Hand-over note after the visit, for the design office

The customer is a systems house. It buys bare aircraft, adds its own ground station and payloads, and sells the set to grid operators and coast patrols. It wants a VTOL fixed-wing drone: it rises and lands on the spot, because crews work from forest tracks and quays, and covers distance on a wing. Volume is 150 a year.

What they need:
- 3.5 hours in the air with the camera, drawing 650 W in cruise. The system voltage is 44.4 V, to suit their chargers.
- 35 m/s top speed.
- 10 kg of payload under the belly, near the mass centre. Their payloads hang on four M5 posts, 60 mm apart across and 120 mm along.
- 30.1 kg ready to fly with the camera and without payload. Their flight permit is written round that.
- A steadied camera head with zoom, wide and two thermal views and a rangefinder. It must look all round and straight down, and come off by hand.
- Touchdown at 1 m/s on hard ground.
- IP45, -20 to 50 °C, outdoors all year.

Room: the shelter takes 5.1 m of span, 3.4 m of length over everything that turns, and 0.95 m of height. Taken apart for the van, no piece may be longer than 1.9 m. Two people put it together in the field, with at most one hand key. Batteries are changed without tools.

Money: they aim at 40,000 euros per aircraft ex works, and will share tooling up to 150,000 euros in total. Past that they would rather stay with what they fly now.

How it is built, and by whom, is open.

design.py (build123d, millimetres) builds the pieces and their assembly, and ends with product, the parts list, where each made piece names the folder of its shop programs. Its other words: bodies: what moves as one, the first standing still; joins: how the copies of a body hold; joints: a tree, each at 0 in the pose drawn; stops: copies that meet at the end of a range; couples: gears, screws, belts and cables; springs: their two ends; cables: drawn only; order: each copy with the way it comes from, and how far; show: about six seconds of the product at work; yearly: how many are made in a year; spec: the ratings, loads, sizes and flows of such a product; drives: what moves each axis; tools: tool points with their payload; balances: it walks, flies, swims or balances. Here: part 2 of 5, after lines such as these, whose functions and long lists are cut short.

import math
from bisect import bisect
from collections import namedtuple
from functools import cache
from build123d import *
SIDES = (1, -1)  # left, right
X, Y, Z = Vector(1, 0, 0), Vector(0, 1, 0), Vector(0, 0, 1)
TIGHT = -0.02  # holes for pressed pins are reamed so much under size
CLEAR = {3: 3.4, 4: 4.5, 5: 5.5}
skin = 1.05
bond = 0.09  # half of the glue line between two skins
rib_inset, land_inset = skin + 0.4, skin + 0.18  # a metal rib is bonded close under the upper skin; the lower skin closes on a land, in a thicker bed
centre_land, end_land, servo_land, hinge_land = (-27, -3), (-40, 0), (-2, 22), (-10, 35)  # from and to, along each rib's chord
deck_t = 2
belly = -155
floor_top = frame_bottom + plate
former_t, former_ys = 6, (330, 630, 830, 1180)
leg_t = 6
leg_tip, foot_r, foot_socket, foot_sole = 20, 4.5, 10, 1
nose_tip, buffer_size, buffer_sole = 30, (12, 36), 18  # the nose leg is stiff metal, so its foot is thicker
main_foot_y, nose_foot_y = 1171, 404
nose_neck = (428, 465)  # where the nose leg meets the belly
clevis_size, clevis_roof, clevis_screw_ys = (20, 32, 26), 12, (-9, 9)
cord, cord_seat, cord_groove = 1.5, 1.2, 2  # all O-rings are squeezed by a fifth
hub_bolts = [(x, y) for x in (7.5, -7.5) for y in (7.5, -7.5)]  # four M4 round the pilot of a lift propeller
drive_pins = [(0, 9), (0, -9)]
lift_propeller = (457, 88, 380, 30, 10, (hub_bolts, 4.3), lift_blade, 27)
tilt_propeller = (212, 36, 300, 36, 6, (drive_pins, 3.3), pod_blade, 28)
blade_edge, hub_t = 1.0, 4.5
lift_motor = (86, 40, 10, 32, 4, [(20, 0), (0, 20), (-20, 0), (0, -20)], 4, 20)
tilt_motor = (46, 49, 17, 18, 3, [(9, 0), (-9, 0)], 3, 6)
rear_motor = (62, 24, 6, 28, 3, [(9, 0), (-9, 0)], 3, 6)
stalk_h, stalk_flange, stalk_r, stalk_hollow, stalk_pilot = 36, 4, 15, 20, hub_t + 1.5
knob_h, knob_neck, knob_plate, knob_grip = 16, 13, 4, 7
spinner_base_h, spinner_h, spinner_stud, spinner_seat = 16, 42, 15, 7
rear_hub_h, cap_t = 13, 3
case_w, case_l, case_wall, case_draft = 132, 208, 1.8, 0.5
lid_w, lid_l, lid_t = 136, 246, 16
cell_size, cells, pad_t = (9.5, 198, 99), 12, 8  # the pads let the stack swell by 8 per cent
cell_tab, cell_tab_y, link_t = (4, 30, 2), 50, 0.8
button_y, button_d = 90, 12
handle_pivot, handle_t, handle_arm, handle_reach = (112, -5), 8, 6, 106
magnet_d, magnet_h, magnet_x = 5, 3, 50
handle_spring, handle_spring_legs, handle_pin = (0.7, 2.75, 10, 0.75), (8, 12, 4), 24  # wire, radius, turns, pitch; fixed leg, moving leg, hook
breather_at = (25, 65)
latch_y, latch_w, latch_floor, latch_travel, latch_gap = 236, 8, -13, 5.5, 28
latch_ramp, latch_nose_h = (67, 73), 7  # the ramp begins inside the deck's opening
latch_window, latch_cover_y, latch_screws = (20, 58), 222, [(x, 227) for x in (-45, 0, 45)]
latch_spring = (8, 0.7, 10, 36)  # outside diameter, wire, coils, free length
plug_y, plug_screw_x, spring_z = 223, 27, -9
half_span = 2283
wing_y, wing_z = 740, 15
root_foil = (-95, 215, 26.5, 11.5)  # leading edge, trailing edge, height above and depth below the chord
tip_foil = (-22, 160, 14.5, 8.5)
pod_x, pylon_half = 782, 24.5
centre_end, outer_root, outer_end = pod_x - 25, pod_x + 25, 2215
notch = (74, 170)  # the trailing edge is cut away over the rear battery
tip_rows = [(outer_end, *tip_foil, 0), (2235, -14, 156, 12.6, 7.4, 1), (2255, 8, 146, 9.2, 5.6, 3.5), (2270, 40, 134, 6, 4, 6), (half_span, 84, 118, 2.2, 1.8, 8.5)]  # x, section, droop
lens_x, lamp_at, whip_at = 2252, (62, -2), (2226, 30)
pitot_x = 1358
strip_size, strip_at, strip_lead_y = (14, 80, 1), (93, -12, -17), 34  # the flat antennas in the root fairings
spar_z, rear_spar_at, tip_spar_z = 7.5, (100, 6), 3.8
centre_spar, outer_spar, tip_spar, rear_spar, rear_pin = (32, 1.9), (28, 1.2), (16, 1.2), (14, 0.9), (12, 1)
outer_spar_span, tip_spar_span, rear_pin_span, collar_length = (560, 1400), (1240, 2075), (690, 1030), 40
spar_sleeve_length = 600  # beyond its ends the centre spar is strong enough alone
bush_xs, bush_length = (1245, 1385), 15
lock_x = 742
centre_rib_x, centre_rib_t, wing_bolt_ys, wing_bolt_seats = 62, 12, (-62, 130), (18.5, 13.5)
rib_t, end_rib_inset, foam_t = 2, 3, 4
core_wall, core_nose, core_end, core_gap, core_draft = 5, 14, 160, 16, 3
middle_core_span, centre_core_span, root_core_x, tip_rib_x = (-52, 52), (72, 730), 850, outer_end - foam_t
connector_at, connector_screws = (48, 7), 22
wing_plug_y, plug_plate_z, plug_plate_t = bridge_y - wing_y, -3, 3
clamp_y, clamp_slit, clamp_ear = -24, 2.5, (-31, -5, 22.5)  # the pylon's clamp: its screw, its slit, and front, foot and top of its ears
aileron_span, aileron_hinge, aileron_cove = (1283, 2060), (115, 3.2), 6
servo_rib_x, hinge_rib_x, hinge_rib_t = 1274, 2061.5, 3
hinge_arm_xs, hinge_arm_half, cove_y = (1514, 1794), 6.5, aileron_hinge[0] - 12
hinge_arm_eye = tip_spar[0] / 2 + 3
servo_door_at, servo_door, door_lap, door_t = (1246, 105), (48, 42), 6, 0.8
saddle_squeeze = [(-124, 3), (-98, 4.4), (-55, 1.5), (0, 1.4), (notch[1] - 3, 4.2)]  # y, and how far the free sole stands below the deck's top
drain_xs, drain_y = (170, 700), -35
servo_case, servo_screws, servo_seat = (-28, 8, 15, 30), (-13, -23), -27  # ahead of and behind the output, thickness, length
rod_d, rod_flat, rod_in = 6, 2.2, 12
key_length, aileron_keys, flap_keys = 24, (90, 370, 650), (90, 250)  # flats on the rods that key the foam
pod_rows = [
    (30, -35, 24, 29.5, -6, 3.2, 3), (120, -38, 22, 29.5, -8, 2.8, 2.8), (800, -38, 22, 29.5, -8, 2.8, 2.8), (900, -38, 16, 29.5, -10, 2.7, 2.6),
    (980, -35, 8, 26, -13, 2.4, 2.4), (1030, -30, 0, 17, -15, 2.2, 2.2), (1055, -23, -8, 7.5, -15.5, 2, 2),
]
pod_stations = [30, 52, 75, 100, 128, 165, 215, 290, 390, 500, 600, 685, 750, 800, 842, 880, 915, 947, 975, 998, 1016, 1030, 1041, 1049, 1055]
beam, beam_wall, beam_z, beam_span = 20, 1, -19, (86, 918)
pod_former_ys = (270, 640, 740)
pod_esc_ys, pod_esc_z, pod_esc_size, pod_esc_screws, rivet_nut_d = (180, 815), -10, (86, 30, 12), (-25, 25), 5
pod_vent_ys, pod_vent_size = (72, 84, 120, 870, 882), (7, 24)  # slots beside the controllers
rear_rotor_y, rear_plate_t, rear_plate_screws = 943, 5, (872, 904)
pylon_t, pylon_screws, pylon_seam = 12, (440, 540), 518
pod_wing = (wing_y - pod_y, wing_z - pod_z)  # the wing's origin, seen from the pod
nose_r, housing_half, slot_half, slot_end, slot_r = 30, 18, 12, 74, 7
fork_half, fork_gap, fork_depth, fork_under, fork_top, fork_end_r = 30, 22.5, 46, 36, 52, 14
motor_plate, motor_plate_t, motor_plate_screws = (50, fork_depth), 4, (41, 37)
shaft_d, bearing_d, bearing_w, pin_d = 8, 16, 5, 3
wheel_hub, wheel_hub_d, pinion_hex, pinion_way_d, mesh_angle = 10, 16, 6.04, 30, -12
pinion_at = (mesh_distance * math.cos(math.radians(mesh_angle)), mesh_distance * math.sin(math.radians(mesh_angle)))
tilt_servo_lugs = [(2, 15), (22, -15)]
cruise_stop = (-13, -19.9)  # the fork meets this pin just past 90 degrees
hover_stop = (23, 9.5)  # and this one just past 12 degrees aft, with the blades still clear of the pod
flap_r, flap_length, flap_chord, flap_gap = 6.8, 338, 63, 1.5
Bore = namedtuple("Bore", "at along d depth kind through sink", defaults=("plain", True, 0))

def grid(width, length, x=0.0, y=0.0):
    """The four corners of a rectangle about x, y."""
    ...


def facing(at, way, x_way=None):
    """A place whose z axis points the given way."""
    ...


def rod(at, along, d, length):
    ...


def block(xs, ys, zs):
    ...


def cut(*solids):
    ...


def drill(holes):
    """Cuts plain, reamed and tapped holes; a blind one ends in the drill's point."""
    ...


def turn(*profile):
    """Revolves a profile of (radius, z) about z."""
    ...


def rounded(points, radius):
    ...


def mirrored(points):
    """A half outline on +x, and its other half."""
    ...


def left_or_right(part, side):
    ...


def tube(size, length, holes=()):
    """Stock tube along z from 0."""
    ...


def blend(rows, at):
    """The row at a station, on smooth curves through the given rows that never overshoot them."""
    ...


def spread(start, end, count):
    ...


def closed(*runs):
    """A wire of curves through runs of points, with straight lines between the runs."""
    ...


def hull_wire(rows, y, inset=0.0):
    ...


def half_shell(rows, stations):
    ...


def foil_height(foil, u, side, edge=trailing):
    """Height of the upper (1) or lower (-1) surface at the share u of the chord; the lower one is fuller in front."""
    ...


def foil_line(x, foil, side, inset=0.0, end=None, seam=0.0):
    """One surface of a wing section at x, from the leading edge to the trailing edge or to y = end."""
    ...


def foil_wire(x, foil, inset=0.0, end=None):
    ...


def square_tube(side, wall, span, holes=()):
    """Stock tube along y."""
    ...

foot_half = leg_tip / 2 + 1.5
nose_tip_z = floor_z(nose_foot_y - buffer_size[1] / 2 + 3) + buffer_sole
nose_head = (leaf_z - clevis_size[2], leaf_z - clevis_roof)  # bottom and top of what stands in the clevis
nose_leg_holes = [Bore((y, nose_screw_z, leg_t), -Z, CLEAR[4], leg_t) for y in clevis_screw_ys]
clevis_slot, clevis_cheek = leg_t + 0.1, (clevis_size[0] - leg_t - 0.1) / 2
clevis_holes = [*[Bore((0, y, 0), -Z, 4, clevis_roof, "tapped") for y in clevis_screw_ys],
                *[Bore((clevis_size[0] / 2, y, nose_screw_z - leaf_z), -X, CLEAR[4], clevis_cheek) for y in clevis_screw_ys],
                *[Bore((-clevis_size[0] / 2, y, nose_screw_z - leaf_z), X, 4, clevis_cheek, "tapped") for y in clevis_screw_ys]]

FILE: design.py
def make_nose_clevis():
    """Hangs under the leaf at z = 0 and reaches through the belly, so that the leg is changed from outside."""
    width, length, height = clevis_size
    with BuildPart() as clevis:
        Box(width, length, height, align=(Align.CENTER, Align.CENTER, Align.MAX))
        cut(block((-clevis_slot / 2, clevis_slot / 2), (-length, length), (-height, -clevis_roof)))
        drill(clevis_holes)
    return clevis.part


def make_nose_leg():
    """Its head reaches forward to stand in the clevis, plumb over the foot."""
    throat, nape = (y - nose_foot_y for y in nose_neck)
    (low, high), half, shin = nose_head, clevis_size[1] / 2, nose_tip_z + foot_socket + 1
    head = [(nape, belly + 1), (half + 8, belly + 1), (half + 3, high), (-half, high), (-half, low), (half, low), (throat - 3, low - 8)]
    outline = rounded([(-nose_tip / 2, nose_tip_z), (nose_tip / 2, nose_tip_z), (nose_tip / 2, shin), (nape, belly - 5), *head, (-nose_tip / 2, shin)], 1.5)
    with BuildPart() as leg:
        extrude(outline, leg_t, dir=Z)
        drill(nose_leg_holes)
    return leg.part


def make_nose_foot():
    """The leg's tip stands at z = 0."""
    with BuildPart() as foot:
        with BuildSketch():
            RectangleRounded(buffer_size[1], buffer_size[0], 3.5)
        extrude(amount=foot_socket, taper=1)
        with BuildSketch():
            RectangleRounded(buffer_size[1], buffer_size[0], 3.5)
        extrude(amount=-buffer_sole, taper=1)
        fillet(foot.edges().group_by(Axis.Z)[0], 2.5)
        cut(block((-nose_tip / 2, nose_tip / 2), (-leg_t / 2, leg_t / 2), (0, 20)))
    return foot.part


def make_foot():
    with BuildPart() as foot:
        with BuildSketch(Plane.YZ):
            Circle(foot_r)
            Rectangle(2 * foot_r, foot_socket + foot_sole, align=(Align.CENTER, Align.MIN))
        extrude(amount=foot_half, both=True)
        cut(block((-leg_tip / 2, leg_tip / 2), (-leg_t / 2, leg_t / 2), (foot_sole, 20)))
    return foot.part


# ---------------------------------------------------------------- Rotors

def blade_section(size, hand, r):
    """Upper and lower line of a blade at the radius r, each from the leading edge; hand 1 turns anticlockwise from above."""
    radius, widest, pitch, hub = size[:4]
    _, share, thick = blend(size[6], r / radius)
    ramp = min(max((r - hub / 2 - 5) / (0.26 * radius - hub / 2 - 5), 0), 1)
    angle = min(math.atan(pitch / (2 * math.pi * r)), math.radians(size[7])) * ramp * ramp * (3 - 2 * ramp)
    chord, thick = max(widest * share, 22 * (1 - ramp)), blade_edge + (thick - blade_edge) * min(widest / 55, 1)
    lines = []
    for side in SIDES:
        line = []
        for u in (0, 0.08, 0.22, 0.42, 0.62, 0.82, 1):
            ahead = (0.5 - 0.14 * ramp - u) * chord
            swell = math.sin(math.pi * u ** 0.65)
            height = 0.035 * chord * ramp * 4 * u * (1 - u) + side * (blade_edge + (thick - blade_edge) * swell) / 2
            line.append(Vector(r, hand * ahead * math.cos(angle), ahead * math.sin(angle) + height / math.cos(angle)))
        lines.append(line)
    return lines


def blade_stations(size):
    return spread(size[3] / 2 - 3.5, size[0], 30)


def propeller(size, hand):
    """Bought, of carbon laminate, balanced."""
    hub, bore, (holes, hole_d) = size[3:6]
    blade = Solid.make_loft([closed(upper, lower[::-1]) for upper, lower in (blade_section(size, hand, r) for r in blade_stations(size))])
    with BuildPart() as part:
        Cylinder(hub / 2, hub_t)
        add([blade, blade.rotate(Axis.Z, 180)])
        Cylinder(bore / 2 + 0.1, hub_t, mode=Mode.SUBTRACT)
        with Locations(*holes):
            Cylinder(hole_d / 2, hub_t, mode=Mode.SUBTRACT)
    return part.part


def motor_stator(motor):
    """Base, bearing tube and wound core of an outrunner."""
    d, height, base, square, thread = motor[:5]
    with BuildPart() as stator:
        turn((0, 0), (d / 2 - 2, 0), (d / 2, 2), (d / 2, base), (d / 2 - 5.5, base), (d / 2 - 5.5, height - 9), (0, height - 9))
        with Locations((0, 0, base + 1)), PolarLocations(d / 2 - 7, 12):
            Box(8, 2.5, height, align=(Align.CENTER, Align.CENTER, Align.MIN), mode=Mode.SUBTRACT)
        cut(*[rod((x, y, 0), Z, thread, 9.5) for x, y in grid(square, square)])
    return stator.part


def motor_rotor(motor):
    """The bell with its magnets, cooling windows and pilot."""
    d, height, base, _, _, screws, thread, pilot = motor
    with BuildPart() as bell:
        turn((0, height - 8.5), (d / 2 - 5, height - 8.5), (d / 2 - 5, base + 0.6), (d / 2, base + 0.6), (d / 2, height - 1.5), (d / 2 - 1.5, height),
             (pilot / 2 - 0.02, height), (pilot / 2 - 0.02, height + 2.5), (pilot / 2 - 0.5, height + 3), (0, height + 3))
        if d > 50:
            with Locations((0, 0, height)), PolarLocations(d / 2 - 11, 8, 22.5):
                Cylinder(d / 15, 20, mode=Mode.SUBTRACT)
        cut(*[rod((x, y, height), -Z, thread, 8) for x, y in screws])
    return bell.part


spinner_seat_d = tilt_propeller[4] + 2 * cord_groove
stalk_holes = [*[Bore((x, y, stalk_flange), -Z, CLEAR[4], stalk_flange) for x, y in lift_motor[5]], *[Bore((x, y, stalk_h), -Z, 4, 9, "tapped", False) for x, y in hub_bolts]]
knob_holes = [Bore((x, y, knob_plate), -Z, CLEAR[4], knob_plate) for x, y in hub_bolts]
knob_seat_d, knob_seat = lift_propeller[4] + 0.2, stalk_pilot - hub_t + 0.5


def make_rotor_stalk():
    """Lifts a large propeller clear of the deck. Four screws at 2.4 N m press the hub on its seat with 12 kN, which keeps it shut to 50 N m of tilting moment."""
    top, pilot, hollow = stalk_h + stalk_pilot, lift_propeller[4] / 2, lift_motor[7] / 2
    with BuildPart() as stalk:
        turn((hollow + 0.5, 0), (25, 0), (25, stalk_flange), (stalk_r, stalk_flange), (stalk_r, stalk_h), (pilot, stalk_h), (pilot, top - 0.5), (pilot - 0.5, top), (0, top),
             (0, stalk_hollow), (hollow, stalk_hollow), (hollow, 0.5))
        drill(stalk_holes)
    return stalk.part


def rotor_knob_blank():
    return turned((0, knob_seat), (knob_seat_d / 2, knob_seat), (knob_seat_d / 2, 0), (stalk_r, 0), (stalk_r, knob_plate), (5, knob_plate), (5, knob_neck), (10, knob_neck),
                  (10, knob_h - 0.5), (9.5, knob_h), (0, knob_h))


def make_rotor_knob():
    """Clamp plate of a lift propeller, centred on the stalk's pilot. Its grip is flat, so that the screws and their key pass it."""
    with BuildPart() as knob:
        add(rotor_knob_blank())
        cut(*[block((-stalk_r, stalk_r), (s * knob_grip / 2, s * stalk_r), (knob_plate, knob_h)) for s in SIDES])
        drill(knob_holes)
    return knob.part


def hub_holes(height):
    return [Bore((x, y, height), -Z, CLEAR[3], height) for x, y in drive_pins]


def make_rear_hub():
    with BuildPart() as hub:
        turn((3, 0), (13, 0), (13, rear_hub_h), (3, rear_hub_h), (3, rear_hub_h + 3.5), (2.5, rear_hub_h + 4), (0, rear_hub_h + 4), (0, 5), (3, 5))
        drill(hub_holes(rear_hub_h))
    return hub.part


def make_propeller_cap():
    with BuildPart() as cap:
        turn((0, 0), (16.5, 0), (16.5, cap_t - 1.5), (15, cap_t), (0, cap_t))
        drill(hub_holes(cap_t))
    return cap.part


spinner_base_pockets = [Bore((x, y, spinner_base_h), -Z, 6, spinner_base_h - spinner_seat) for x, y in tilt_motor[5]]
spinner_base_holes = [*[Bore((x, y, spinner_base_h), -Z, CLEAR[3], spinner_base_h) for x, y in tilt_motor[5]],
                      *[Bore((x, y, spinner_base_h), -Z, pin_d + TIGHT, 6, "reamed", False) for x, y in drive_pins]]
spinner_holes = [Bore((0, 0, 0), Z, 6, 12, "tapped", False)]


def make_spinner_base():
    """Seat of a front pod propeller: two drive pins, and an M6 stud for the spinner."""
    top, end = spinner_base_h, spinner_base_h + spinner_stud
    with BuildPart() as base:
        turn((3, 0), (15, 0), (15, 5), (20, top - 2), (20, top), (3, top), (3, top + 3), (2.3, top + 3), (2.3, top + 5), (3, top + 5), (3, end - 0.7), (2.3, end), (0, end), (0, 5), (3, 5))
        drill(spinner_base_pockets + spinner_base_holes)
    return base.part


def make_spinner():
    with BuildPart() as spinner:
        with BuildSketch(Plane.XZ):
            with BuildLine():
                Polyline((20, 0), (0, 0), (0, spinner_h))
                ThreePointArc((0, spinner_h), (2.6, spinner_h - 0.9), (4.5, spinner_h - 3.2))
                RadiusArc((4.5, spinner_h - 3.2), (20, 0), 75)
            make_face()
        revolve()
        cut(rod((0, 0, 0), Z, spinner_seat_d, cord_seat))
        drill(spinner_holes)
    return spinner.part


# ---------------------------------------------------------------- Batteries

case_h = -lid_t - floor_top
case_flare = case_h * math.tan(math.radians(case_draft))


def make_battery_case():
    with BuildPart() as case:
        with BuildSketch():
            RectangleRounded(case_w, case_l - 2 * case_flare, 4)
        extrude(amount=case_h, taper=-case_draft)
        with BuildSketch(Plane.XY.offset(case_wall)):
            RectangleRounded(case_w - 2 * case_wall, case_l - 2 * (case_flare + case_wall), 4 - case_wall)
        extrude(amount=case_h, taper=-case_draft, mode=Mode.SUBTRACT)
        fillet(case.faces().filter_by(Plane.XY).sort_by(Axis.Z)[1].edges(), 0.6)
    return case.part


handle_out = lid_w / 2 - 1.5
handle_front, handle_under = handle_pivot[0] - handle_reach, handle_pivot[1] - handle_t / 2
magnets = [(s * magnet_x, handle_front + 4) for s in SIDES]  # they hold the handle down, clear of the rotor
coil_x = handle_out - handle_arm - 1 - handle_spring[2] * handle_spring[3]
spring_floor = handle_pivot[1] - handle_spring[1] - handle_spring[0] / 2


def make_battery_lid():
    """Flush with the deck. It holds the handle, the power button and the management board, and on its overhang the latches and the socket.
    It is bonded all round to the case, which breathes through a membrane."""
    recess_in, recess_floor = handle_out - handle_arm - 0.4, handle_pivot[1] - 6
    with BuildPart() as lid:
        with BuildSketch():
            with Locations((0, lid_l / 2)):
                RectangleRounded(lid_w, lid_l, 2)
        extrude(amount=-lid_t)
        with BuildSketch(Plane.XY.offset(-lid_t)):  # skirt inside the case
            with Locations((0, case_l / 2)):
                RectangleRounded(case_w + 2 * (case_flare - case_wall - 0.2), case_l - 2 * (case_wall + 0.2), 3)
                RectangleRounded(case_w + 2 * (case_flare - case_wall - 2), case_l - 2 * (case_wall + 2), 1.2, mode=Mode.SUBTRACT)
        extrude(amount=-2.4)
        cut(block((-57, 57), (36, handle_pivot[0] - 17), (-lid_t - 1, -2.4)), block((-61, 61), (handle_pivot[0] + 12, case_l - 6), (-lid_t - 1, -2.4)))
        cut(block((-38, 38), (36, handle_pivot[0] + 12), (-20, -2.4)), block((-47, 47), (36, handle_pivot[0] + 12), (-20, -10.5)))  # between the handle's pins, and under them
        cut(*[block((s * 38, s * 57), (handle_front + 12, 36), (-lid_t - 1, -2.4)) for s in SIDES])
        # The leads' tunnel has a floor over the case's rim, and opens only under the socket's gasket
        cut(block((-19, 19), (case_l - 8, plug_y + 1), (2.6 - lid_t, -7.4)), block((-19, 19), (plug_y - 4.5, plug_y + 1), (-20, -7.4)))
        cut(rod((*breather_at, 0), -Z, 2, 3))
        cut(block((coil_x - 0.6, recess_in + 1), (handle_pivot[0] - handle_spring_legs[1] - 2, handle_pivot[0] + handle_spring_legs[0] + 1), (spring_floor, 1)))
        cut(rod((0, button_y, 0), -Z, button_d + 0.3, lid_t))
        cut(block((-70, 70), (handle_front - 1, handle_front + 9), (handle_under, 1)), block((-35, 35), (handle_front, handle_front + 26), (handle_under, 1)))  # bar and fingers
        for s in SIDES:
            cut(block((s * recess_in, s * 70), (handle_front, handle_pivot[0] + 6), (handle_under, 1)), block((s * recess_in, s * 70), (handle_pivot[0] - 6, handle_pivot[0] + 6), (recess_floor, 1)))
            cut(rod((s * handle_out, *handle_pivot), -X * s, 4.1, handle_pin + 0.4))
            cut(rod((s * plug_screw_x, plug_y, -lid_t), Z, 2.3, 10))
        cut(block((-70, 70), (latch_cover_y - 0.3, lid_l + 1), (-deck_t, 1)), block((-70, 70), (latch_y - latch_w / 2 - 0.25, latch_y + latch_w / 2 + 0.25), (latch_floor - 0.2, 1)))
        cut(*[rod((x, y, 0), -Z, 2.3, 11) for x, y in latch_screws], *[rod((x, y, handle_under), -Z, magnet_d + 0.2, magnet_h + 0.1) for x, y in magnets])
    return lid.part


handle_holes = [Bore((s * handle_out, 0, handle_t / 2), -X * s, 4.2, handle_arm) for s in SIDES]
handle_holes += [Bore((x, y - handle_pivot[0], 0), Z, magnet_d + 0.1, magnet_h + 0.1, through=False) for x, y in magnets]


def make_battery_handle():
    with BuildPart() as handle:
        with BuildSketch():
            add(rounded(mirrored([(handle_out, -handle_reach), (handle_out, handle_t / 2), (handle_out - handle_arm, handle_t / 2), (handle_out - handle_arm, 8 - handle_reach)]), 0.5))
        extrude(amount=handle_t)
        drill(handle_holes)
    return handle.part


hook_r, hook_turn = 1.2, 33.5  # the moving leg rises at this angle to the top of the handle's arm


def make_handle_spring():
    """Folds the handle from anywhere in its swing: 31 N mm at the stop, where the handle's weight holds back with 11."""
    wire, radius, turns, pitch = handle_spring
    fixed, moving, hook = handle_spring_legs
    length, rise = turns * pitch, Rot(-hook_turn, 0, 0)
    with BuildPart() as spring:
        add(facing((-wire / 2, 0, 0), X) * ring(2 * radius - wire, 2 * radius + wire, length + wire))
        add(rod((0, 0, -radius), Y, wire - 0.01, fixed))
        with BuildLine() as leg:
            FilletPolyline(*[(rise * Pos(x, y, -radius)).position for x, y in ((length, 0), (length, -moving), (length + hook, -moving))], radius=hook_r)
        with BuildSketch(Plane(leg.line @ 0, z_dir=leg.line % 0)):
            Circle((wire - 0.01) / 2)
        sweep()
    return spring.part


def make_battery_latch():
    """Slides outward into the web; its nose is ramped below, and two ribs take the thumb and stop it in the cover's window."""
    top, rib, catch = -deck_t - 0.2, latch_window[0] + latch_travel, latch_floor + latch_nose_h
    heel, nose = latch_ramp
    outline = rounded([(latch_gap / 2, latch_floor), (heel, latch_floor), (nose, latch_floor + nose - heel), (nose, catch), (66, catch), (66, top), (latch_window[1], top),
                       (latch_window[1], 0), (latch_window[1] - 5, 0), (latch_window[1] - 7, -7), (rib + 7, -7), (rib + 5, 0), (rib, 0), (rib, top), (latch_gap / 2, top)], 0.2)
    with BuildPart() as latch:
        extrude(outline, latch_w, dir=Z)
    return latch.part


def make_latch_cover():
    with BuildPart() as cover:
        with BuildSketch():
            with Locations((0, (lid_l - latch_cover_y) / 2)):
                RectangleRounded(lid_w, lid_l - latch_cover_y, 2)
            with Locations(*[(s * sum(latch_window) / 2, latch_y - latch_cover_y) for s in SIDES]):
                Rectangle(latch_window[1] - latch_window[0], latch_w + 0.6, mode=Mode.SUBTRACT)
            with Locations(*[(x, y - latch_cover_y) for x, y in latch_screws]):
                Circle(1.6, mode=Mode.SUBTRACT)
        extrude(amount=deck_t)
    return cover.part


def make_latch_spring():
    return tube(latch_spring[:2], latch_gap)


def make_cell_pad():
    """Takes up the swelling of the cells."""
    with BuildPart() as pad:
        with BuildSketch():
            RectangleRounded(cell_size[1], cell_size[2], 3)
        extrude(amount=pad_t)
    return pad.part


cell_xs = [(k - (cells - 1) / 2) * cell_size[0] for k in range(cells)]
cell_foot = floor_top + case_wall
link_z = cell_foot + cell_size[2] + cell_tab[2]
# Every second cell is turned round, and the links lie in front and behind by turns: twelve cells in series, with both ends behind
link_places = [((a + b) / 2, case_l / 2 + (cell_tab_y if k % 2 else -cell_tab_y)) for k, (a, b) in enumerate(zip(cell_xs, cell_xs[1:]))]


def make_cell_link():
    """Welded on the folded tabs of two neighbours."""
    with BuildPart() as link:
        with BuildSketch():
            RectangleRounded(cell_size[0] + cell_tab[0], cell_tab[1], 1)
        extrude(amount=link_t)
    return link.part


# ---------------------------------------------------------------- Wing

def wing_foil(x):
    """Leading edge, trailing edge, height and depth at x: the outer wing tapers on gentle curves."""
    t = max(abs(x) - outer_root, 0) / (outer_end - outer_root)
    return [root + (tip - root) * t ** power for root, tip, power in zip(root_foil, tip_foil, (2.5, 2, 2, 2))]


def wing_height(x, y, side):
    foil = wing_foil(x)
    return foil_height(foil, (y - foil[0]) / (foil[1] - foil[0]), side)


def wing_piece(x0, x1, inset=0.0):
    """The solid wing between two stations."""
    return Solid.make_loft([foil_wire(x, wing_foil(x), inset) for x in spread(x0, x1, 4)])


def wing_notch(side, grown=0.0):
    """The bay in the trailing edge, with 3 degrees of draft."""
    plans = [(side * z, grown + 0.05 * z) for z in (-4, 16)]
    return Solid.make_loft([Plane((0, notch[1] + 50, z), X, Z) * RectangleRounded(2 * (notch[0] + more), 100 + 2 * more, 8 + more).wire() for z, more in plans], ruled=True)


def skin_side(half, side, inset=0.0, past=bond):
    """The upper or lower half of the centre wing as a solid, from its parting."""
    def section(x):
        line = foil_line(x, root_foil, side, inset, root_foil[1] + inset, bond)
        return closed(line, *[[Vector(x, p.Y, side * past)] for p in ((line[-1],) if past == bond else (line[-1], line[0]))])

    return Solid.make_loft([section(x) for x in spread(-half, half, 13)])


upper_skin_holes = [*[Bore((s * centre_rib_x, y, 30), -Z, 18, 30) for s in SIDES for y in wing_bolt_ys], *[Bore((s * lock_x, 0, 30), -Z, 18, 30) for s in SIDES]]
lower_skin_holes = [*[Bore((s * centre_rib_x, y, -15), Z, 21, 15) for s in SIDES for y in wing_bolt_ys], Bore((0, wing_plug_y, -15), Z, 25, 15),
                    *[Bore((s * x, drain_y, -15), Z, 3, 8) for s in SIDES for x in drain_xs], *[Bore((s * strip_at[0], strip_lead_y, -15), Z, 5, 10) for s in SIDES]]


def centre_skin(side):
    shape = skin_side(centre_end, side)
    room = skin_side(centre_end + 1, side, skin, -1).cut(wing_notch(side, skin))
    notch_room = wing_notch(side)
    with BuildPart() as part:
        add(shape)
        cut(room)
        cut(notch_room)
        drill(upper_skin_holes if side > 0 else lower_skin_holes)
    return part.part


def make_centre_skin_upper():
    return centre_skin(1)


def make_centre_skin_lower():
    return centre_skin(-1)


outer_stations = spread(outer_root, outer_end, 11)


def outer_skin_openings(side):
    """The aileron's bay, the airspeed probe's notch, and below the way to the servo."""
    with BuildSketch() as openings:
        if side < 0:
            with Locations(servo_door_at):
                RectangleRounded(*servo_door, 3.5)
        with Locations((sum(aileron_span) / 2, aileron_hinge[0] - aileron_cove + 60)):
            RectangleRounded(aileron_span[1] - aileron_span[0] + 3, 120, 3.5)
        with Locations((pitot_x, wing_foil(pitot_x)[0])):
            RectangleRounded(8, 10, 3.5)
    return openings.sketch


@cache
def outer_skin(side):
    sections = [closed(foil_line(x, wing_foil(x), side, 0, seam=bond), foil_line(x, wing_foil(x), side, skin, seam=bond)[::-1]) for x in outer_stations]
    openings = outer_skin_openings(side)
    with BuildPart() as part:
        add(Solid.make_loft(sections))
        extrude(openings, 40, both=True, mode=Mode.SUBTRACT)
    return part.part


def make_left_skin_upper():
    return outer_skin(1)


def make_left_skin_lower():
    return outer_skin(-1)


def make_right_skin_upper():
    return left_or_right(outer_skin(1), -1)


def make_right_skin_lower():
    return left_or_right(outer_skin(-1), -1)


def make_servo_door():
    with BuildPart() as door:
        with BuildSketch():
            RectangleRounded(servo_door[0] + 2 * door_lap, servo_door[1] + 2 * door_lap, 8)
        extrude(amount=door_t)
    return door.part


def servo_door_place(side):
    """Flat against the lower skin."""
    under = lambda dx, dy: Vector(side * (servo_door_at[0] + dx), servo_door_at[1] + dy, wing_height(servo_door_at[0] + dx, servo_door_at[1] + dy, -1) - bond)
    span, chord = under(side * 20, 0) - under(-side * 20, 0), under(0, 20) - under(0, -20)
    return facing(under(0, 0), chord.cross(span), span)


# Spars and ribs. A rib is drawn flat, with the chord along x.

spar_end = pod_x - pylon_t / 2 - 0.2
centre_spar_holes = [Bore((0, centre_spar[0] / 2, spar_end + s * lock_x), -Y, CLEAR[5], 3) for s in SIDES]
outer_spar_holes = [Bore((0, outer_spar[0] / 2, lock_x - outer_spar_span[0]), -Y, CLEAR[5], 2.5)]


def make_centre_spar():
    return tube(centre_spar, 2 * spar_end, centre_spar_holes)


def make_spar_sleeve():
    """Bonded inside the middle of the centre spar, where the wing bends it most."""
    return tube(outer_spar, spar_sleeve_length)


def make_rear_spar():
    return tube(rear_spar, 2 * spar_end)


def make_outer_spar():
    """Its root passes through the pylon into the centre spar."""
    return tube(outer_spar, outer_spar_span[1] - outer_spar_span[0], outer_spar_holes)


def make_tip_spar():
    return tube(tip_spar, tip_spar_span[1] - tip_spar_span[0])


def make_incidence_pin():
    return tube(rear_pin, rear_pin_span[1] - rear_pin_span[0])


def make_spar_collar():
    return tube(centre_spar, collar_length)


def make_pin_collar():
    return tube(rear_spar, collar_length)


plug_r = outer_spar[0] / 2 - outer_spar[1] - 0.05
spar_plug_holes = [Bore((0, plug_r, bush_length / 2), -Y, 5, 11, "tapped", False)]
spar_bush_holes = [Bore((0, tip_spar_z - spar_z, bush_length), -Z, tip_spar[0] + 0.03, bush_length, "reamed", True, tip_spar[0] + 0.8)]


def spar_insert(holes):
    with BuildPart() as insert:
        Cylinder(plug_r, bush_length, align=(Align.CENTER, Align.CENTER, Align.MIN))
        chamfer(insert.edges().filter_by(GeomType.CIRCLE), 0.5)
        drill(holes)
    return insert.part


def make_spar_plug():
    """Nut of the lock screw, inside the outer spar."""
    return spar_insert(spar_plug_holes)


def make_spar_bush():
    """Holds the tip spar off centre in the outer spar."""
    return spar_insert(spar_bush_holes)


def rib_outline(x, inset, end):
    upper, lower = (foil_line(x, wing_foil(x), side, gap, end) for side, gap in ((1, min(inset, land_inset)), (-1, inset)))
    return Plane.YZ.offset(x).to_local_coords(Face(closed(upper, lower[::-1])))


def rib_land(x, span):
    front, back = span
    return Sketch([rib_outline(x, land_inset, back + 10)]) & Pos(front, 0) * Rectangle(back - front, 50, align=(Align.MIN, Align.MAX))


def rib(x, t, inset, end, rounds, slots, land=None):
    """rounds: (y, z, diameter); slots: (y, z, length, height)."""
    outlines = [rib_outline(x, inset, end), *([rib_land(x, land)] if land else [])]
    with BuildPart() as part:
        with BuildSketch():
            add(outlines)
            for y, z, d in rounds:
                with Locations((y, z)):
                    Circle(d / 2, mode=Mode.SUBTRACT)
            for y, z, length, height in slots:
                with Locations((y, z)):
                    SlotOverall(length, height, mode=Mode.SUBTRACT)
        extrude(amount=t)
    return part.part


def make_tip_foam_rib():
    return rib(tip_rib_x, foam_t, skin, 138, [], [(connector_at[0], 3, 40, 9)])


# Foam cores are bonded to the spars and to both skins along the whole span. Their back lies under the upper skin, their nose behind the
# skins' seam, and their webs stand on the lower skin, with the leads in the channels between them.

core_floor = -15
core_lean = math.tan(math.radians(core_draft))


def core_channel(span, front, back, wall=core_wall):
    """The room between two webs. Without front it begins behind the nose."""
    def section(x):
        ys = spread(wing_foil(x)[0] + core_nose + wall - core_wall if front is None else front, back, 7)
        roof = [Vector(x, y, wing_height(x, y, 1) - skin - wall) for y in ys]
        return closed(roof, *[[Vector(x, p.Y + way * core_lean * (p.Z - core_floor), core_floor)] for p, way in ((roof[-1], 1), (roof[0], -1))])

    return Solid.make_loft([section(x) for x in spread(*span, 4)])


def core_saddle(span, y, z, d):
    """Open below, so that the core is laid over the spar."""
    r, flare = d / 2, core_lean * (z - core_floor)
    corners = [Vector(span[0], y + dy, at) for dy, at in ((r, z), (r + flare, core_floor), (-r - flare, core_floor), (-r, z))]
    arch = Edge.make_three_point_arc(corners[-1], (span[0], y, z + r), corners[0])
    return Solid.extrude(Face(Wire([arch, *[Edge.make_line(a, b) for a, b in zip(corners, corners[1:])]])), X * (span[1] - span[0]))


def two_spar_hollows(span, spar, rear):
    span, (y, z) = (span[0] - 3, span[1] + 3), rear_spar_at
    web, rear_web = spar[0] / 2 + core_wall + 2, rear[0] / 2 + core_wall + 1.5
    return [core_saddle(span, 0, spar_z, spar[0]), core_saddle(span, y, z, rear[0]),
            core_channel(span, None, -web), core_channel(span, web, y - rear_web), core_channel(span, y + rear_web, core_end - 2 * core_wall)]


centre_core_length = centre_core_span[1] - centre_core_span[0]
root_core_span, aileron_core_span = (root_core_x, servo_rib_x), (servo_rib_x + hinge_rib_t, hinge_rib_x)


def centre_core_hollows(span):
    """The centre spar comes so near the skin that it parts the core in two."""
    with BuildPart() as gap:
        with BuildSketch(Plane.XY.offset(spar_z)):
            with Locations((sum(span) / 2, 0)):
                Rectangle(span[1] - span[0] + 8, core_gap)
        extrude(amount=root_foil[2], taper=core_draft)
    return [*two_spar_hollows(span, centre_spar, rear_spar), gap.part]


def root_core_hollows():
    return two_spar_hollows(root_core_span, outer_spar, rear_pin)


def aileron_core_hollows():
    start, end, step = aileron_core_span[0] - 3, aileron_core_span[1] + 3, outer_spar_span[1] + 1
    hollows = [core_saddle((start, step), 0, spar_z, outer_spar[0]), core_saddle((step - 1, end), 0, tip_spar_z, tip_spar[0])]
    for span, spar, wall in (((start, step + core_wall + 2), outer_spar, core_wall), ((step + core_wall, end), tip_spar, core_wall - 1)):
        web = spar[0] / 2 + wall + 1.5
        hollows += [core_channel(span, None, -web, wall), core_channel(span, web, cove_y - wall - 1, wall)]
    for x in hinge_arm_xs:
        eye, shank = tip_spar_z + hinge_arm_eye + 0.5, aileron_hinge[1] + hinge_arm_half + 0.5
        slot = [(-hinge_arm_eye - 0.5, core_floor - 1), (-hinge_arm_eye - 0.5, eye), (2, eye), (22, shank), (cove_y + 1, shank), (cove_y + 3, core_floor - 1)]
        hollows.append(Solid.extrude(Face(Wire.make_polygon([(x, y, z) for y, z in slot])), X * hinge_rib_t))
    return hollows


def core(span, end, hollows, *bays):
    body = Solid.make_loft([foil_wire(x, wing_foil(x), skin, end) for x in spread(*span, 4)])
    with BuildPart() as part:
        add(body)
        for hollow in (*hollows, *bays):
            cut(hollow)
    return part.part


@cache
def centre_wing_cores(span):
    """The one ahead of the centre spar, and the one behind it."""
    return core(span, core_end, centre_core_hollows(span)).solids().sort_by(Axis.Y)


def make_middle_nose_core():
    return centre_wing_cores(middle_core_span)[0]


def make_middle_rear_core():
    return centre_wing_cores(middle_core_span)[1]


def make_centre_nose_core():
    return centre_wing_cores((0, centre_core_length))[0]


def make_centre_rear_core():
    return centre_wing_cores((0, centre_core_length))[1]


@cache
def make_root_core_left():
    """Cut back round the aileron's servo."""
    return core(root_core_span, core_end, root_core_hollows(), block((servo_rib_x - 70, servo_rib_x + 1), (aileron_hinge[0] + servo_case[0] - 5, core_end + 5), (-30, 30)))


def make_root_core_right():
    return left_or_right(make_root_core_left(), -1)


@cache
def make_aileron_core_left():
    """Its rear web closes the wing ahead of the aileron; its nose is notched for the airspeed probe."""
    return core(aileron_core_span, cove_y, aileron_core_hollows(), block((pitot_x - 5, pitot_x + 5), (pitot_y - 5, pitot_y + core_nose + 6), (-30, 30)))


def make_aileron_core_right():
    return left_or_right(make_aileron_core_left(), -1)


def make_end_rib():
    """Closes each wing panel at the pod, and carries its plug."""
    screws = [(connector_at[0] + s * connector_screws, connector_at[1], CLEAR[3]) for s in SIDES]
    return rib(0, rib_t, rib_inset, 185, [(0, spar_z, centre_spar[0] + 0.1), (*rear_spar_at, rear_spar[0] + 0.1), *screws], [(*connector_at, 35, 9)], end_land)


servo_rib_holes = [Bore((aileron_hinge[0] + s, aileron_hinge[1], hinge_rib_t), -Z, 3, hinge_rib_t, "tapped") for s in servo_screws]


def make_servo_rib():
    """Open aft, where the aileron's rod goes in."""
    y, z = aileron_hinge
    blank = rib(servo_rib_x + hinge_rib_t, hinge_rib_t, rib_inset, y - 1, [(0, spar_z, outer_spar[0] + 0.1)], [(connector_at[0], 6.5, 50, 16), (-56, 4.5, 18, 10), (y + 6, z, 24, 12)], servo_land)
    with BuildPart() as part:
        add(blank)
        drill(servo_rib_holes)
    return part.part


def make_hinge_arm():
    """Bonded to the tip spar and into the core; its fork carries the aileron's rod between the ends."""
    y, z = aileron_hinge
    eye = hinge_arm_eye
    with BuildPart() as arm:
        with BuildSketch():
            Polygon((0, tip_spar_z - eye), (20, z - hinge_arm_half), (y + 3, z - hinge_arm_half), (y + 3, z + hinge_arm_half), (20, z + hinge_arm_half), (0, tip_spar_z + eye), align=None)
            with Locations((0, tip_spar_z)):
                Circle(eye)
                Circle(tip_spar[0] / 2 + 0.05, mode=Mode.SUBTRACT)
            with Locations((connector_at[0], z)):
                SlotOverall(18, 5, mode=Mode.SUBTRACT)
            with Locations((y + 3, z)):
                SlotCenterToCenter(6, rod_d + 0.25, mode=Mode.SUBTRACT)
        extrude(amount=hinge_rib_t)
    return arm.part


def make_hinge_rib():
    return rib(hinge_rib_x + hinge_rib_t, hinge_rib_t, rib_inset, aileron_hinge[0] + 9, [(0, tip_spar_z, tip_spar[0] + 0.1), (*aileron_hinge, 8.05)], [(connector_at[0], 3.6, 60, 10)], hinge_land)


rib_foot = -deck_t - wing_z
centre_rib_seats = [Bore((*at, centre_rib_t), -Z, size[0] + 0.1, centre_rib_t) for at, size in (((0, spar_z), centre_spar), (rear_spar_at, rear_spar))]

centre_rib_holes = [Bore((y, seat, centre_rib_t / 2), -Y, CLEAR[5], seat - rib_foot) for y, seat in zip(wing_bolt_ys, wing_bolt_seats)]


def make_centre_rib():
    """Joins the spars to the fuselage: its two feet stand on the wing bearers."""
    front, back = wing_bolt_ys
    top = lambda y: (y, wing_height(0, y, 1) - land_inset)
    under = lambda y: (y, wing_height(0, y, -1) + rib_inset)
    outline = rounded([(front - 6, rib_foot), (front + 6, rib_foot), under(front + 6), under(-20), under(0), under(20), under(back - 6), (back - 6, rib_foot), (back + 6, rib_foot),
                       (back + 6, wing_bolt_seats[1]), (back - 14, wing_bolt_seats[1]), top(back - 34), top(50), top(14), top(-14), top(front + 22), (front + 12, wing_bolt_seats[0]), (front - 6, wing_bolt_seats[0])], 3)
    land = rib_land(0, centre_land)
    with BuildPart() as part:
        with BuildSketch():
            add([outline, land])
            with Locations((53, plug_plate_z + 9)):
                SlotOverall(64, 18, mode=Mode.SUBTRACT)
            with Locations((-36, 5)):
                SlotOverall(30, 18, mode=Mode.SUBTRACT)
        extrude(amount=centre_rib_t)
        drill(centre_rib_seats + centre_rib_holes)
    return part.part


def make_plug_plate():
    """Lies in the slots of both centre ribs, and holds the wing's plug over its socket."""
    end = centre_rib_x + centre_rib_t / 2
    with BuildPart() as part:
        with BuildSketch():
            add(rounded(mirrored([(18, -17), (40, -10), (end, -10), (end, 17)]), 1))
            Circle(12.1, mode=Mode.SUBTRACT)
        extrude(amount=plug_plate_t)
    return part.part


def make_wing_saddle():
    """Foam seat that fairs the wing's leading edge down to the deck. The wing bolts squeeze it by a quarter or more, and it seals round the ribs' feet and the plug."""
    wing, sole = wing_piece(-100, 100), [(y, -wing_z - squeeze) for y, squeeze in saddle_squeeze]
    front, back = sole[0][0], sole[-1][0]
    with BuildPart() as saddle:
        with BuildSketch(Plane.YZ):
            Polygon(*sole, (back, -2), (-98, -2), (front, 3 - wing_z), align=None)
        extrude(amount=80, both=True)
        with BuildSketch(Plane.XY.offset(-20)):
            with Locations((0, 60)):
                RectangleRounded(156, 366, 30)
            with Locations(*[(s * centre_rib_x, y) for s in SIDES for y in wing_bolt_ys]):
                Rectangle(centre_rib_t - 0.6, centre_rib_t - 0.6, mode=Mode.SUBTRACT)
            with Locations((0, wing_plug_y)):
                Circle(11.7, mode=Mode.SUBTRACT)
        extrude(amount=30, mode=Mode.INTERSECT)
        cut(wing)
    return saddle.part


@cache
def make_root_fairing_left():
    """Blister under the wing beside the fuselage. A flat antenna lies in its pocket, outside the metal frame."""
    rows = [(82, 70, 17), (90, 72, 20.5), (104, 68, 20), (124, 54, 14.5), (142, 32, 8)]  # x, half length, depth
    blister = Solid.make_loft([closed([Vector(x, a * math.cos(t) - 12, -4 - b * math.sin(t)) for t in spread(0, math.pi, 17)]) for x, a, b in (blend(rows, x) for x in spread(82, 142, 7))])
    plan = [(81, 61), (91, 66), (104, 62), (123, 42), (134, 19), (137, 0)]  # its rim is left blunt
    wing = wing_piece(60, 160, -0.1)
    with BuildPart() as fairing:
        add(blister)
        with BuildSketch():
            with BuildLine():
                rim = Spline(*[(x, y - 12) for x, y in (*plan, *[(x, -y) for x, y in reversed(plan[:-1])])])
                Line(rim @ 0, rim @ 1)
            make_face()
        extrude(amount=30, both=True, mode=Mode.INTERSECT)
        cut(wing)
        with BuildSketch(Plane.XY.offset(strip_at[2])):
            with Locations((strip_at[0], strip_at[1] + 4)):
                RectangleRounded(strip_size[0] + 1, strip_size[1] + 10, 1)
        extrude(amount=10, mode=Mode.SUBTRACT)
    return fairing.part


def make_root_fairing_right():
    return left_or_right(make_root_fairing_left(), -1)


# Ailerons, tips and probes

def flat_rod(length, keys):
    """Torque rod along z from 0. One flat is bonded into its servo's hub, the others key the foam."""
    with BuildPart() as part:
        Cylinder(rod_d / 2, length, align=(Align.CENTER, Align.CENTER, Align.MIN))
        cut(*[block((rod_flat, rod_d), (-rod_d, rod_d), span) for span in ((0, rod_in + 0.2), *[(z - key_length / 2, z + key_length / 2) for z in keys])])
    return part.part


aileron_rod_span = (servo_rib_x + 3 - rod_in, hinge_rib_x + 8)


def make_aileron_rod():
    return flat_rod(aileron_rod_span[1] - aileron_rod_span[0], aileron_keys)


def aileron_insert():
    return facing((aileron_rod_span[0], 0, 0), X, Y) * make_aileron_rod()


def aileron_section(x):
    y, z = aileron_hinge
    end = wing_foil(x)[1]
    at = lambda where, side: Vector(x, where - y, wing_height(x, where, side) + side * 0.2 * (where - y) / (end - y) - z)
    up, down = at(y, 1).Z, -at(y, -1).Z
    nose = [Vector(x, -min(up, down) * math.sin(a), (up if a > math.pi / 2 else down) * -math.cos(a)) for a in spread(0, math.pi, 9)]
    return closed(nose, [at(w, 1) for w in spread(y, end, 4)], [at(w, -1) for w in spread(end, y, 4)])


@cache
def make_aileron_left():
    """About its hinge line; moulded over its rod."""
    insert = aileron_insert()
    with BuildPart() as aileron:
        add(Solid.make_loft([aileron_section(x) for x in spread(*aileron_span, 5)]))
        cut(insert)
        cut(*[block((x - flap_gap, x + hinge_rib_t + flap_gap), (-20, 8), (-20, 20)) for x in hinge_arm_xs])
    return aileron.part


def make_aileron_right():
    return left_or_right(make_aileron_left(), -1)


def tip_body(x0, x1, wall=0.0):
    """The tip between two stations, or with a wall the room inside it."""
    foils = [(x, *blend(tip_rows, x)[1:]) for x in spread(x0, x1, 6)]
    return Solid.make_loft([Pos(0, 0, -droop) * foil_wire(x, (front + 2.5 * wall, back - 14 * wall, up - wall, down - wall)) for x, front, back, up, down, droop in foils])


@cache
def make_wing_tip_left():
    with BuildPart() as tip:
        add(tip_body(outer_end + 0.1, lens_x))
        cut(tip_body(outer_end - 1, lens_x - 2.4, 2))
        cut(rod((lens_x - 4, *lamp_at), X, 4, 5), rod((*whip_at, 0), -Z, 4.2, 15))
    return tip.part


def make_wing_tip_right():
    return left_or_right(make_wing_tip_left(), -1)


@cache
def make_tip_lens_left():
    with BuildPart() as lens:
        add(tip_body(lens_x, half_span))
        cut(rod((lens_x, *lamp_at), X, 6.4, 9.4))
    return lens.part


def make_tip_lens_right():
    return left_or_right(make_tip_lens_left(), -1)


pitot_y = wing_foil(pitot_x)[0]


@cache
def make_pitot_mount_left():
    wing = Pos(-pitot_x, -pitot_y, 0) * wing_piece(pitot_x - 30, pitot_x + 30, -0.1)
    with BuildPart() as mount:
        with BuildSketch(Plane.XY.offset(-6.5)):
            Ellipse(14, 20)
            with Locations((0, 5.5)):
                Rectangle(30, 20, align=(Align.CENTER, Align.MIN), mode=Mode.SUBTRACT)
        extrude(amount=17)
        cut(wing, rod((0, 6, 0), -Y, 4.2, 30))
    return mount.part


def make_pitot_mount_right():
    return left_or_right(make_pitot_mount_left(), -1)


# ---------------------------------------------------------------- Pods

beam_top = beam_z + beam / 2
rear_motor_z = beam_top + rear_plate_t
spigot_screw_y = beam_span[0] + 16
keel_holes = [Bore((x, y, -38), Z, 7, 10) for x, y in grid(rear_motor[3], rear_motor[3], 0, rear_rotor_y) if x > 0]  # to the motor's screws, and drains


def pod_openings(vented):
    """Seen from the side: notches for the pylon and the rear motor, the way to the nose's screw, and on the inboard half the controllers' windows and vents."""
    with BuildSketch() as openings:
        with Locations((pod_wing[0] + 45, 38)):
            RectangleRounded(190, 38, 3.5)
        with Locations((rear_rotor_y, rear_motor_z + 18)):
            RectangleRounded(rear_motor[0] + 8, 40, 3.5)
        with Locations((spigot_screw_y, beam_z)):
            Circle(4.5)
        if vented:
            with Locations(*[(y, pod_esc_z) for y in pod_esc_ys]):
                RectangleRounded(pod_esc_size[0] + 2, pod_esc_size[1] + 2, 3.5)
            with Locations(*[(y, pod_esc_z) for y in pod_vent_ys]):
                RectangleRounded(*pod_vent_size, 3.2)
    return openings.sketch


@cache
def pod_shell(vented):
    openings = Plane.YZ * pod_openings(vented)
    with BuildPart() as shell:
        add(half_shell(pod_rows, pod_stations))
        extrude(openings, 40, both=True, mode=Mode.SUBTRACT)
        drill(keel_holes)
    return shell.part


def make_left_pod_outer_shell():
    return pod_shell(False)


def make_left_pod_inner_shell():
    return left_or_right(pod_shell(True), -1)


def make_right_pod_outer_shell():
    return left_or_right(pod_shell(False), -1)


def make_right_pod_inner_shell():
    return pod_shell(True)


def make_pod_former():
    outline = Plane.XZ.offset(-pod_former_ys[0]).to_local_coords(Face(hull_wire(pod_rows, pod_former_ys[0], skin)))
    with BuildPart() as former:
        with BuildSketch():
            add(outline)
            with Locations((0, beam_z)):
                Rectangle(beam, beam, mode=Mode.SUBTRACT)
            with Locations((0, 5)):
                SlotOverall(34, 18, mode=Mode.SUBTRACT)
        extrude(amount=former_t)
    return former.part


def wall_hole(y, way, d):
    return Bore(Y * y + way * beam / 2, -way, d, beam_wall)


# The screws of the pylon and the rear motor's plate sit inside the beam, and go in through its underside
beam_holes = [
    *[wall_hole(y, way, d) for y in (*pylon_screws, *rear_plate_screws) for way, d in ((Z, CLEAR[4]), (-Z, 8.5))],
    *[wall_hole(y + offset, X * s, rivet_nut_d) for y in pod_esc_ys for s in SIDES for offset in pod_esc_screws],
    *[wall_hole(spigot_screw_y, X * s, CLEAR[4]) for s in SIDES],
]


def make_pod_beam():
    return square_tube(beam, beam_wall, beam_span, beam_holes)


pylon_foot = beam_top - pod_wing[1]
pylon_bore, pylon_slot = outer_spar[0] + 0.2, (rear_pin[0] + 1.6, rear_pin[0] + 0.15)  # the slot lets the two tubes lie 0.8 off their pitch
pylon_holes = [*[Bore((y - pod_wing[0], pylon_foot, pylon_t / 2), Y, 4, 10, "tapped", False) for y in pylon_screws],
               Bore((clamp_y, clamp_ear[2], pylon_t / 2), -Y, CLEAR[5], clamp_ear[2] - spar_z - clamp_slit / 2),
               Bore((clamp_y, clamp_ear[1], pylon_t / 2), Y, 5, spar_z - clamp_slit / 2 - clamp_ear[1], "tapped")]


def pylon_blank(bore):
    rear_y, rear_z = rear_spar_at
    front, foot, top = clamp_ear
    with BuildSketch() as blank:
        with BuildLine():
            Polyline((0, spar_z + 17.3), (-10, top), (front, top), (front, foot), (-18, foot), (-9, pylon_foot), (rear_y + 5, pylon_foot), (rear_y + 11, rear_z))
            RadiusArc((rear_y + 11, rear_z), (rear_y, rear_z + 11), -11)
            Line((rear_y, rear_z + 11), (0, spar_z + 17.3))
        make_face()
        with Locations((0, spar_z)):
            Circle(17.3)
            Circle(bore / 2, mode=Mode.SUBTRACT)
            Rectangle(-2 * front, clamp_slit, align=(Align.MAX, Align.CENTER), mode=Mode.SUBTRACT)
        with Locations(connector_at):
            SlotOverall(42.2, 14.2, mode=Mode.SUBTRACT)
        add(rounded([(-6, -13), (-3, -49), (12, -60), (76, -60), (8, -13)], 5.5), mode=Mode.SUBTRACT)
        add(rounded([(12, -7), (92, -58), (100, -7)], 5.5), mode=Mode.SUBTRACT)
    return blank.sketch


def pylon_slot_outline(grown=0.0):
    with BuildSketch() as slot:
        with Locations(rear_spar_at):
            SlotOverall(pylon_slot[0] + 2 * grown, pylon_slot[1] + 2 * grown)
    return slot.sketch


def make_pylon():
    """Clamps the pod on the outer wing's spar, between the two wing panels; the incidence tube keeps it from pitching."""
    blank, slot, mouth = pylon_blank(pylon_bore), pylon_slot_outline(), pylon_slot_outline(0.5)
    with BuildPart() as pylon:
        extrude(blank, pylon_t, dir=Z)
        cut(*[Solid.make_cone(pylon_bore / 2 + 0.5, pylon_bore / 2 - 0.5, 1, Plane(origin=(0, spar_z, z), z_dir=way)) for z, way in ((0, Z), (pylon_t, -Z))])
        extrude(slot, pylon_t, mode=Mode.SUBTRACT)
        for z, depth in ((0, 0.5), (pylon_t, -0.5)):
            extrude(Pos(0, 0, z) * mouth, depth, taper=45, mode=Mode.SUBTRACT)
        drill(pylon_holes)
    return pylon.part


@cache
def pylon_cover():
    """A slice of the wing's section that runs down into the pod, with a fillet under each wing panel."""
    y0, z0 = pod_wing
    wall, nose, tail = 1.3, root_foil[0] - 24, root_foil[1] + 42
    rim = [(root_foil[1] + 14, -24), (tail - 13, -33.6), (tail - 13, -39.6), (tail - 25, -42.7), (nose + 19, -42.7), (nose + 5, -36.5), (nose + 5, -33.3)]  # blunt at both ends
    hollow = [(root_foil[1] + 13, -25.3), (tail - 14.5, -34.6), (tail - 14.5, -56), (nose + 7, -56), (nose + 7, -33.3)]

    def body(inset, corners):
        top = foil_line(-pylon_half, root_foil, 1, inset, root_foil[1] - 2 * inset)
        side = closed(top, *[[Vector(-pylon_half, y, z)] for y, z in corners])
        with BuildPart() as part:
            extrude(Face(side), 2 * pylon_half, dir=X)
            with BuildSketch(Plane.XY.offset(-70)):
                with Locations((0, (nose + tail) / 2)):
                    RectangleRounded(2 * (pylon_half - inset) - 0.02, tail - nose - 2 * inset - 0.02, 22 - inset)
            extrude(amount=110, mode=Mode.INTERSECT)
        return part.part

    outside, room = body(0, rim), body(wall, hollow)
    pod = Pos(0, -y0, -z0) * Solid.extrude(Face(hull_wire(pod_rows, 250, -0.1)), (0, 500, 0))
    flare = Solid.make_loft([Plane((x, -10, -12.4), Y, X) * Wire.make_ellipse(a, b) for x, a, b in ((23.6, 62, 15), (31, 54, 7), (43, 40, 1.6))])
    flare = flare.intersect(Solid.extrude(Face(Wire.make_polygon([(x, y - 10, -12.5) for x, y in ((23, -61), (31, -51), (43, -28), (43, 28), (31, 51), (23, 61))])), (0, 0, -20)))[0]
    with BuildPart() as cover:
        add([outside, flare, flare.mirror(Plane.YZ)])
        cut(room)
        cut(pod)
        with BuildSketch(Plane.YZ):
            with Locations((0, spar_z)):
                Circle(centre_spar[0] / 2 + 0.5)
            with Locations(rear_spar_at):
                Circle(rear_spar[0] / 2 + 0.5)
            with Locations(connector_at):
                SlotOverall(37, 11)
        extrude(amount=30, both=True, mode=Mode.SUBTRACT)
        cut(rod((0, clamp_y, spar_z), Z, 18, 30))  # the clamp's thumb screw
    return cover.part


def make_pylon_cover_front():
    return pylon_cover().split(Plane.XZ.offset(pod_wing[0] - pylon_seam), Keep.TOP)


def make_pylon_cover_rear():
    return pylon_cover().split(Plane.XZ.offset(pod_wing[0] - pylon_seam), Keep.BOTTOM)


rear_plate_holes = [*[Bore((0, y - rear_rotor_y, rear_plate_t), -Z, 4, rear_plate_t, "tapped") for y in rear_plate_screws],
                    *[Bore((x, y, rear_plate_t), -Z, CLEAR[3], rear_plate_t) for x, y in grid(rear_motor[3], rear_motor[3])]]


def make_rear_motor_plate():
    front = rear_plate_screws[0] - rear_rotor_y - 8
    with BuildPart() as part:
        with BuildSketch():
            add(rounded(mirrored([(8, front), (10, -34), (19, -19), (19, 19)]), 3))
            Circle(9, mode=Mode.SUBTRACT)
        extrude(amount=rear_plate_t)
        drill(rear_plate_holes)
    return part.part


# Tilt joint

spigot, spigot_bevel, spigot_relief = beam - 2 * beam_wall - 0.3, 1, (6, 1.2)  # it enters any bore that the drawn tube comes with, and is bedded in epoxy
spigot_end = beam_span[0] + 30
tilt_servo_window = (pinion_at[0] + 10, pinion_at[1], 40.4, 20.4, 3)
tilt_housing_holes = [
    Bore((housing_half, 0, 0), -X, bearing_d + 0.02, 2 * housing_half, "reamed"),
    *[Bore((-housing_half, pinion_at[0] + y, pinion_at[1] + z), X, 3, housing_half - slot_half, "tapped") for y, z in tilt_servo_lugs],
    Bore((spigot / 2, spigot_screw_y, beam_z), -X, 4, spigot, "tapped"),
    *[Bore((housing_half, *stop), -X, 4 + TIGHT, housing_half - slot_half, "reamed") for stop in (cruise_stop, hover_stop)],
]
tilt_housing_leads = [Bore((s * housing_half, 0, 0), -X * s, bearing_d - 0.5, 1, sink=bearing_d + 0.8) for s in SIDES]


def tilt_housing_outline():
    """Round nose, whose back runs down to the spigot."""
    hollows = [(30, 13), (beam_span[0] - 6, beam_z + spigot / 2)]
    with BuildSketch() as outline:
        with BuildLine():
            Polyline((18, 24), hollows[0], (60, 13), hollows[1], *[(spigot_end - spigot_bevel * back, beam_z + s * (spigot / 2 - spigot_bevel * (1 - back))) for s, back in ((1, 1), (1, 0), (-1, 0), (-1, 1))],
                     (slot_end, beam_z - spigot / 2), (0, -nose_r))
            ThreePointArc((0, -nose_r), (-nose_r, 0), (18, 24))
        make_face()
        fillet([v for v in outline.vertices() if min((Vector(v) - Vector(p)).length for p in hollows) < 0.01], 8)
    return outline.sketch


def make_tilt_housing():
    """A clevis for the two bearings, the gears and the servo, with a spigot into the beam."""
    outline = Plane.YZ * tilt_housing_outline()
    with BuildPart() as housing:
        extrude(outline, housing_half, both=True)
        for s in SIDES:
            cut(block((s * spigot / 2, s * 20), (beam_span[0], spigot_end), (-40, 40)))
            cut(block((s * (spigot / 2 - spigot_relief[1]), s * 20), (beam_span[0], beam_span[0] + spigot_relief[0]), (-40, 40)))
        with BuildSketch():
            with Locations(*[(s * spigot / 2, spigot_end) for s in SIDES]):
                RegularPolygon(spigot_bevel, 4)
        extrude(amount=40, both=True, mode=Mode.SUBTRACT)
        with BuildSketch(Plane.XZ.offset(-spigot_end)):  # the spigot's corners clear the radii in the tube
            with Locations(*grid(spigot, spigot, 0, beam_z)):
                RegularPolygon(spigot_bevel, 4)
        extrude(amount=spigot_end - beam_span[0], mode=Mode.SUBTRACT)
        with BuildSketch():
            with Locations((0, slot_end - 70)):
                RectangleRounded(2 * slot_half, 140, slot_r)
        extrude(amount=40, both=True, mode=Mode.SUBTRACT)
        with BuildSketch(Plane.YZ):
            with Locations(tilt_servo_window[:2]):
                RectangleRounded(*tilt_servo_window[2:])
        extrude(amount=-housing_half, mode=Mode.SUBTRACT)
        cut(rod((0, *pinion_at), X, pinion_way_d, housing_half))  # the pinion goes in here
        drill(tilt_housing_holes + tilt_housing_leads)
    return housing.part


fork_pin_x = (fork_half + fork_gap) / 2
fork_holes = [Bore((fork_half, 0, 0), -X, shaft_d, 2 * fork_half, "reamed")]
# A hole behind each pin lets it be driven out
fork_jig_holes = [Bore((fork_half, 0, 0), -X, shaft_d - 0.2, 1, sink=shaft_d + 1), *[Bore((s * fork_pin_x, -14.4, 0), Y, pin_d + TIGHT, 25, "reamed", False) for s in SIDES],
                  *[Bore((s * fork_pin_x, 14.4, 0), -Y, pin_d - 0.2, 4) for s in SIDES],
                  *[Bore((x, y, fork_top), -Z, 3, 6, "tapped", False) for x, y in grid(*motor_plate_screws)]]


def fork_outline():
    lean = math.atan2(fork_depth / 2 - fork_end_r, fork_under)
    tangent = (fork_end_r * math.cos(lean), -fork_end_r * math.sin(lean))
    with BuildSketch() as outline:
        with BuildLine():
            Polyline(tangent, (fork_depth / 2, fork_under), (fork_depth / 2, fork_top), (-fork_depth / 2, fork_top), (-fork_depth / 2, fork_under), (-tangent[0], tangent[1]))
            ThreePointArc((-tangent[0], tangent[1]), (0, -fork_end_r), tangent)
        make_face()
    return outline.sketch
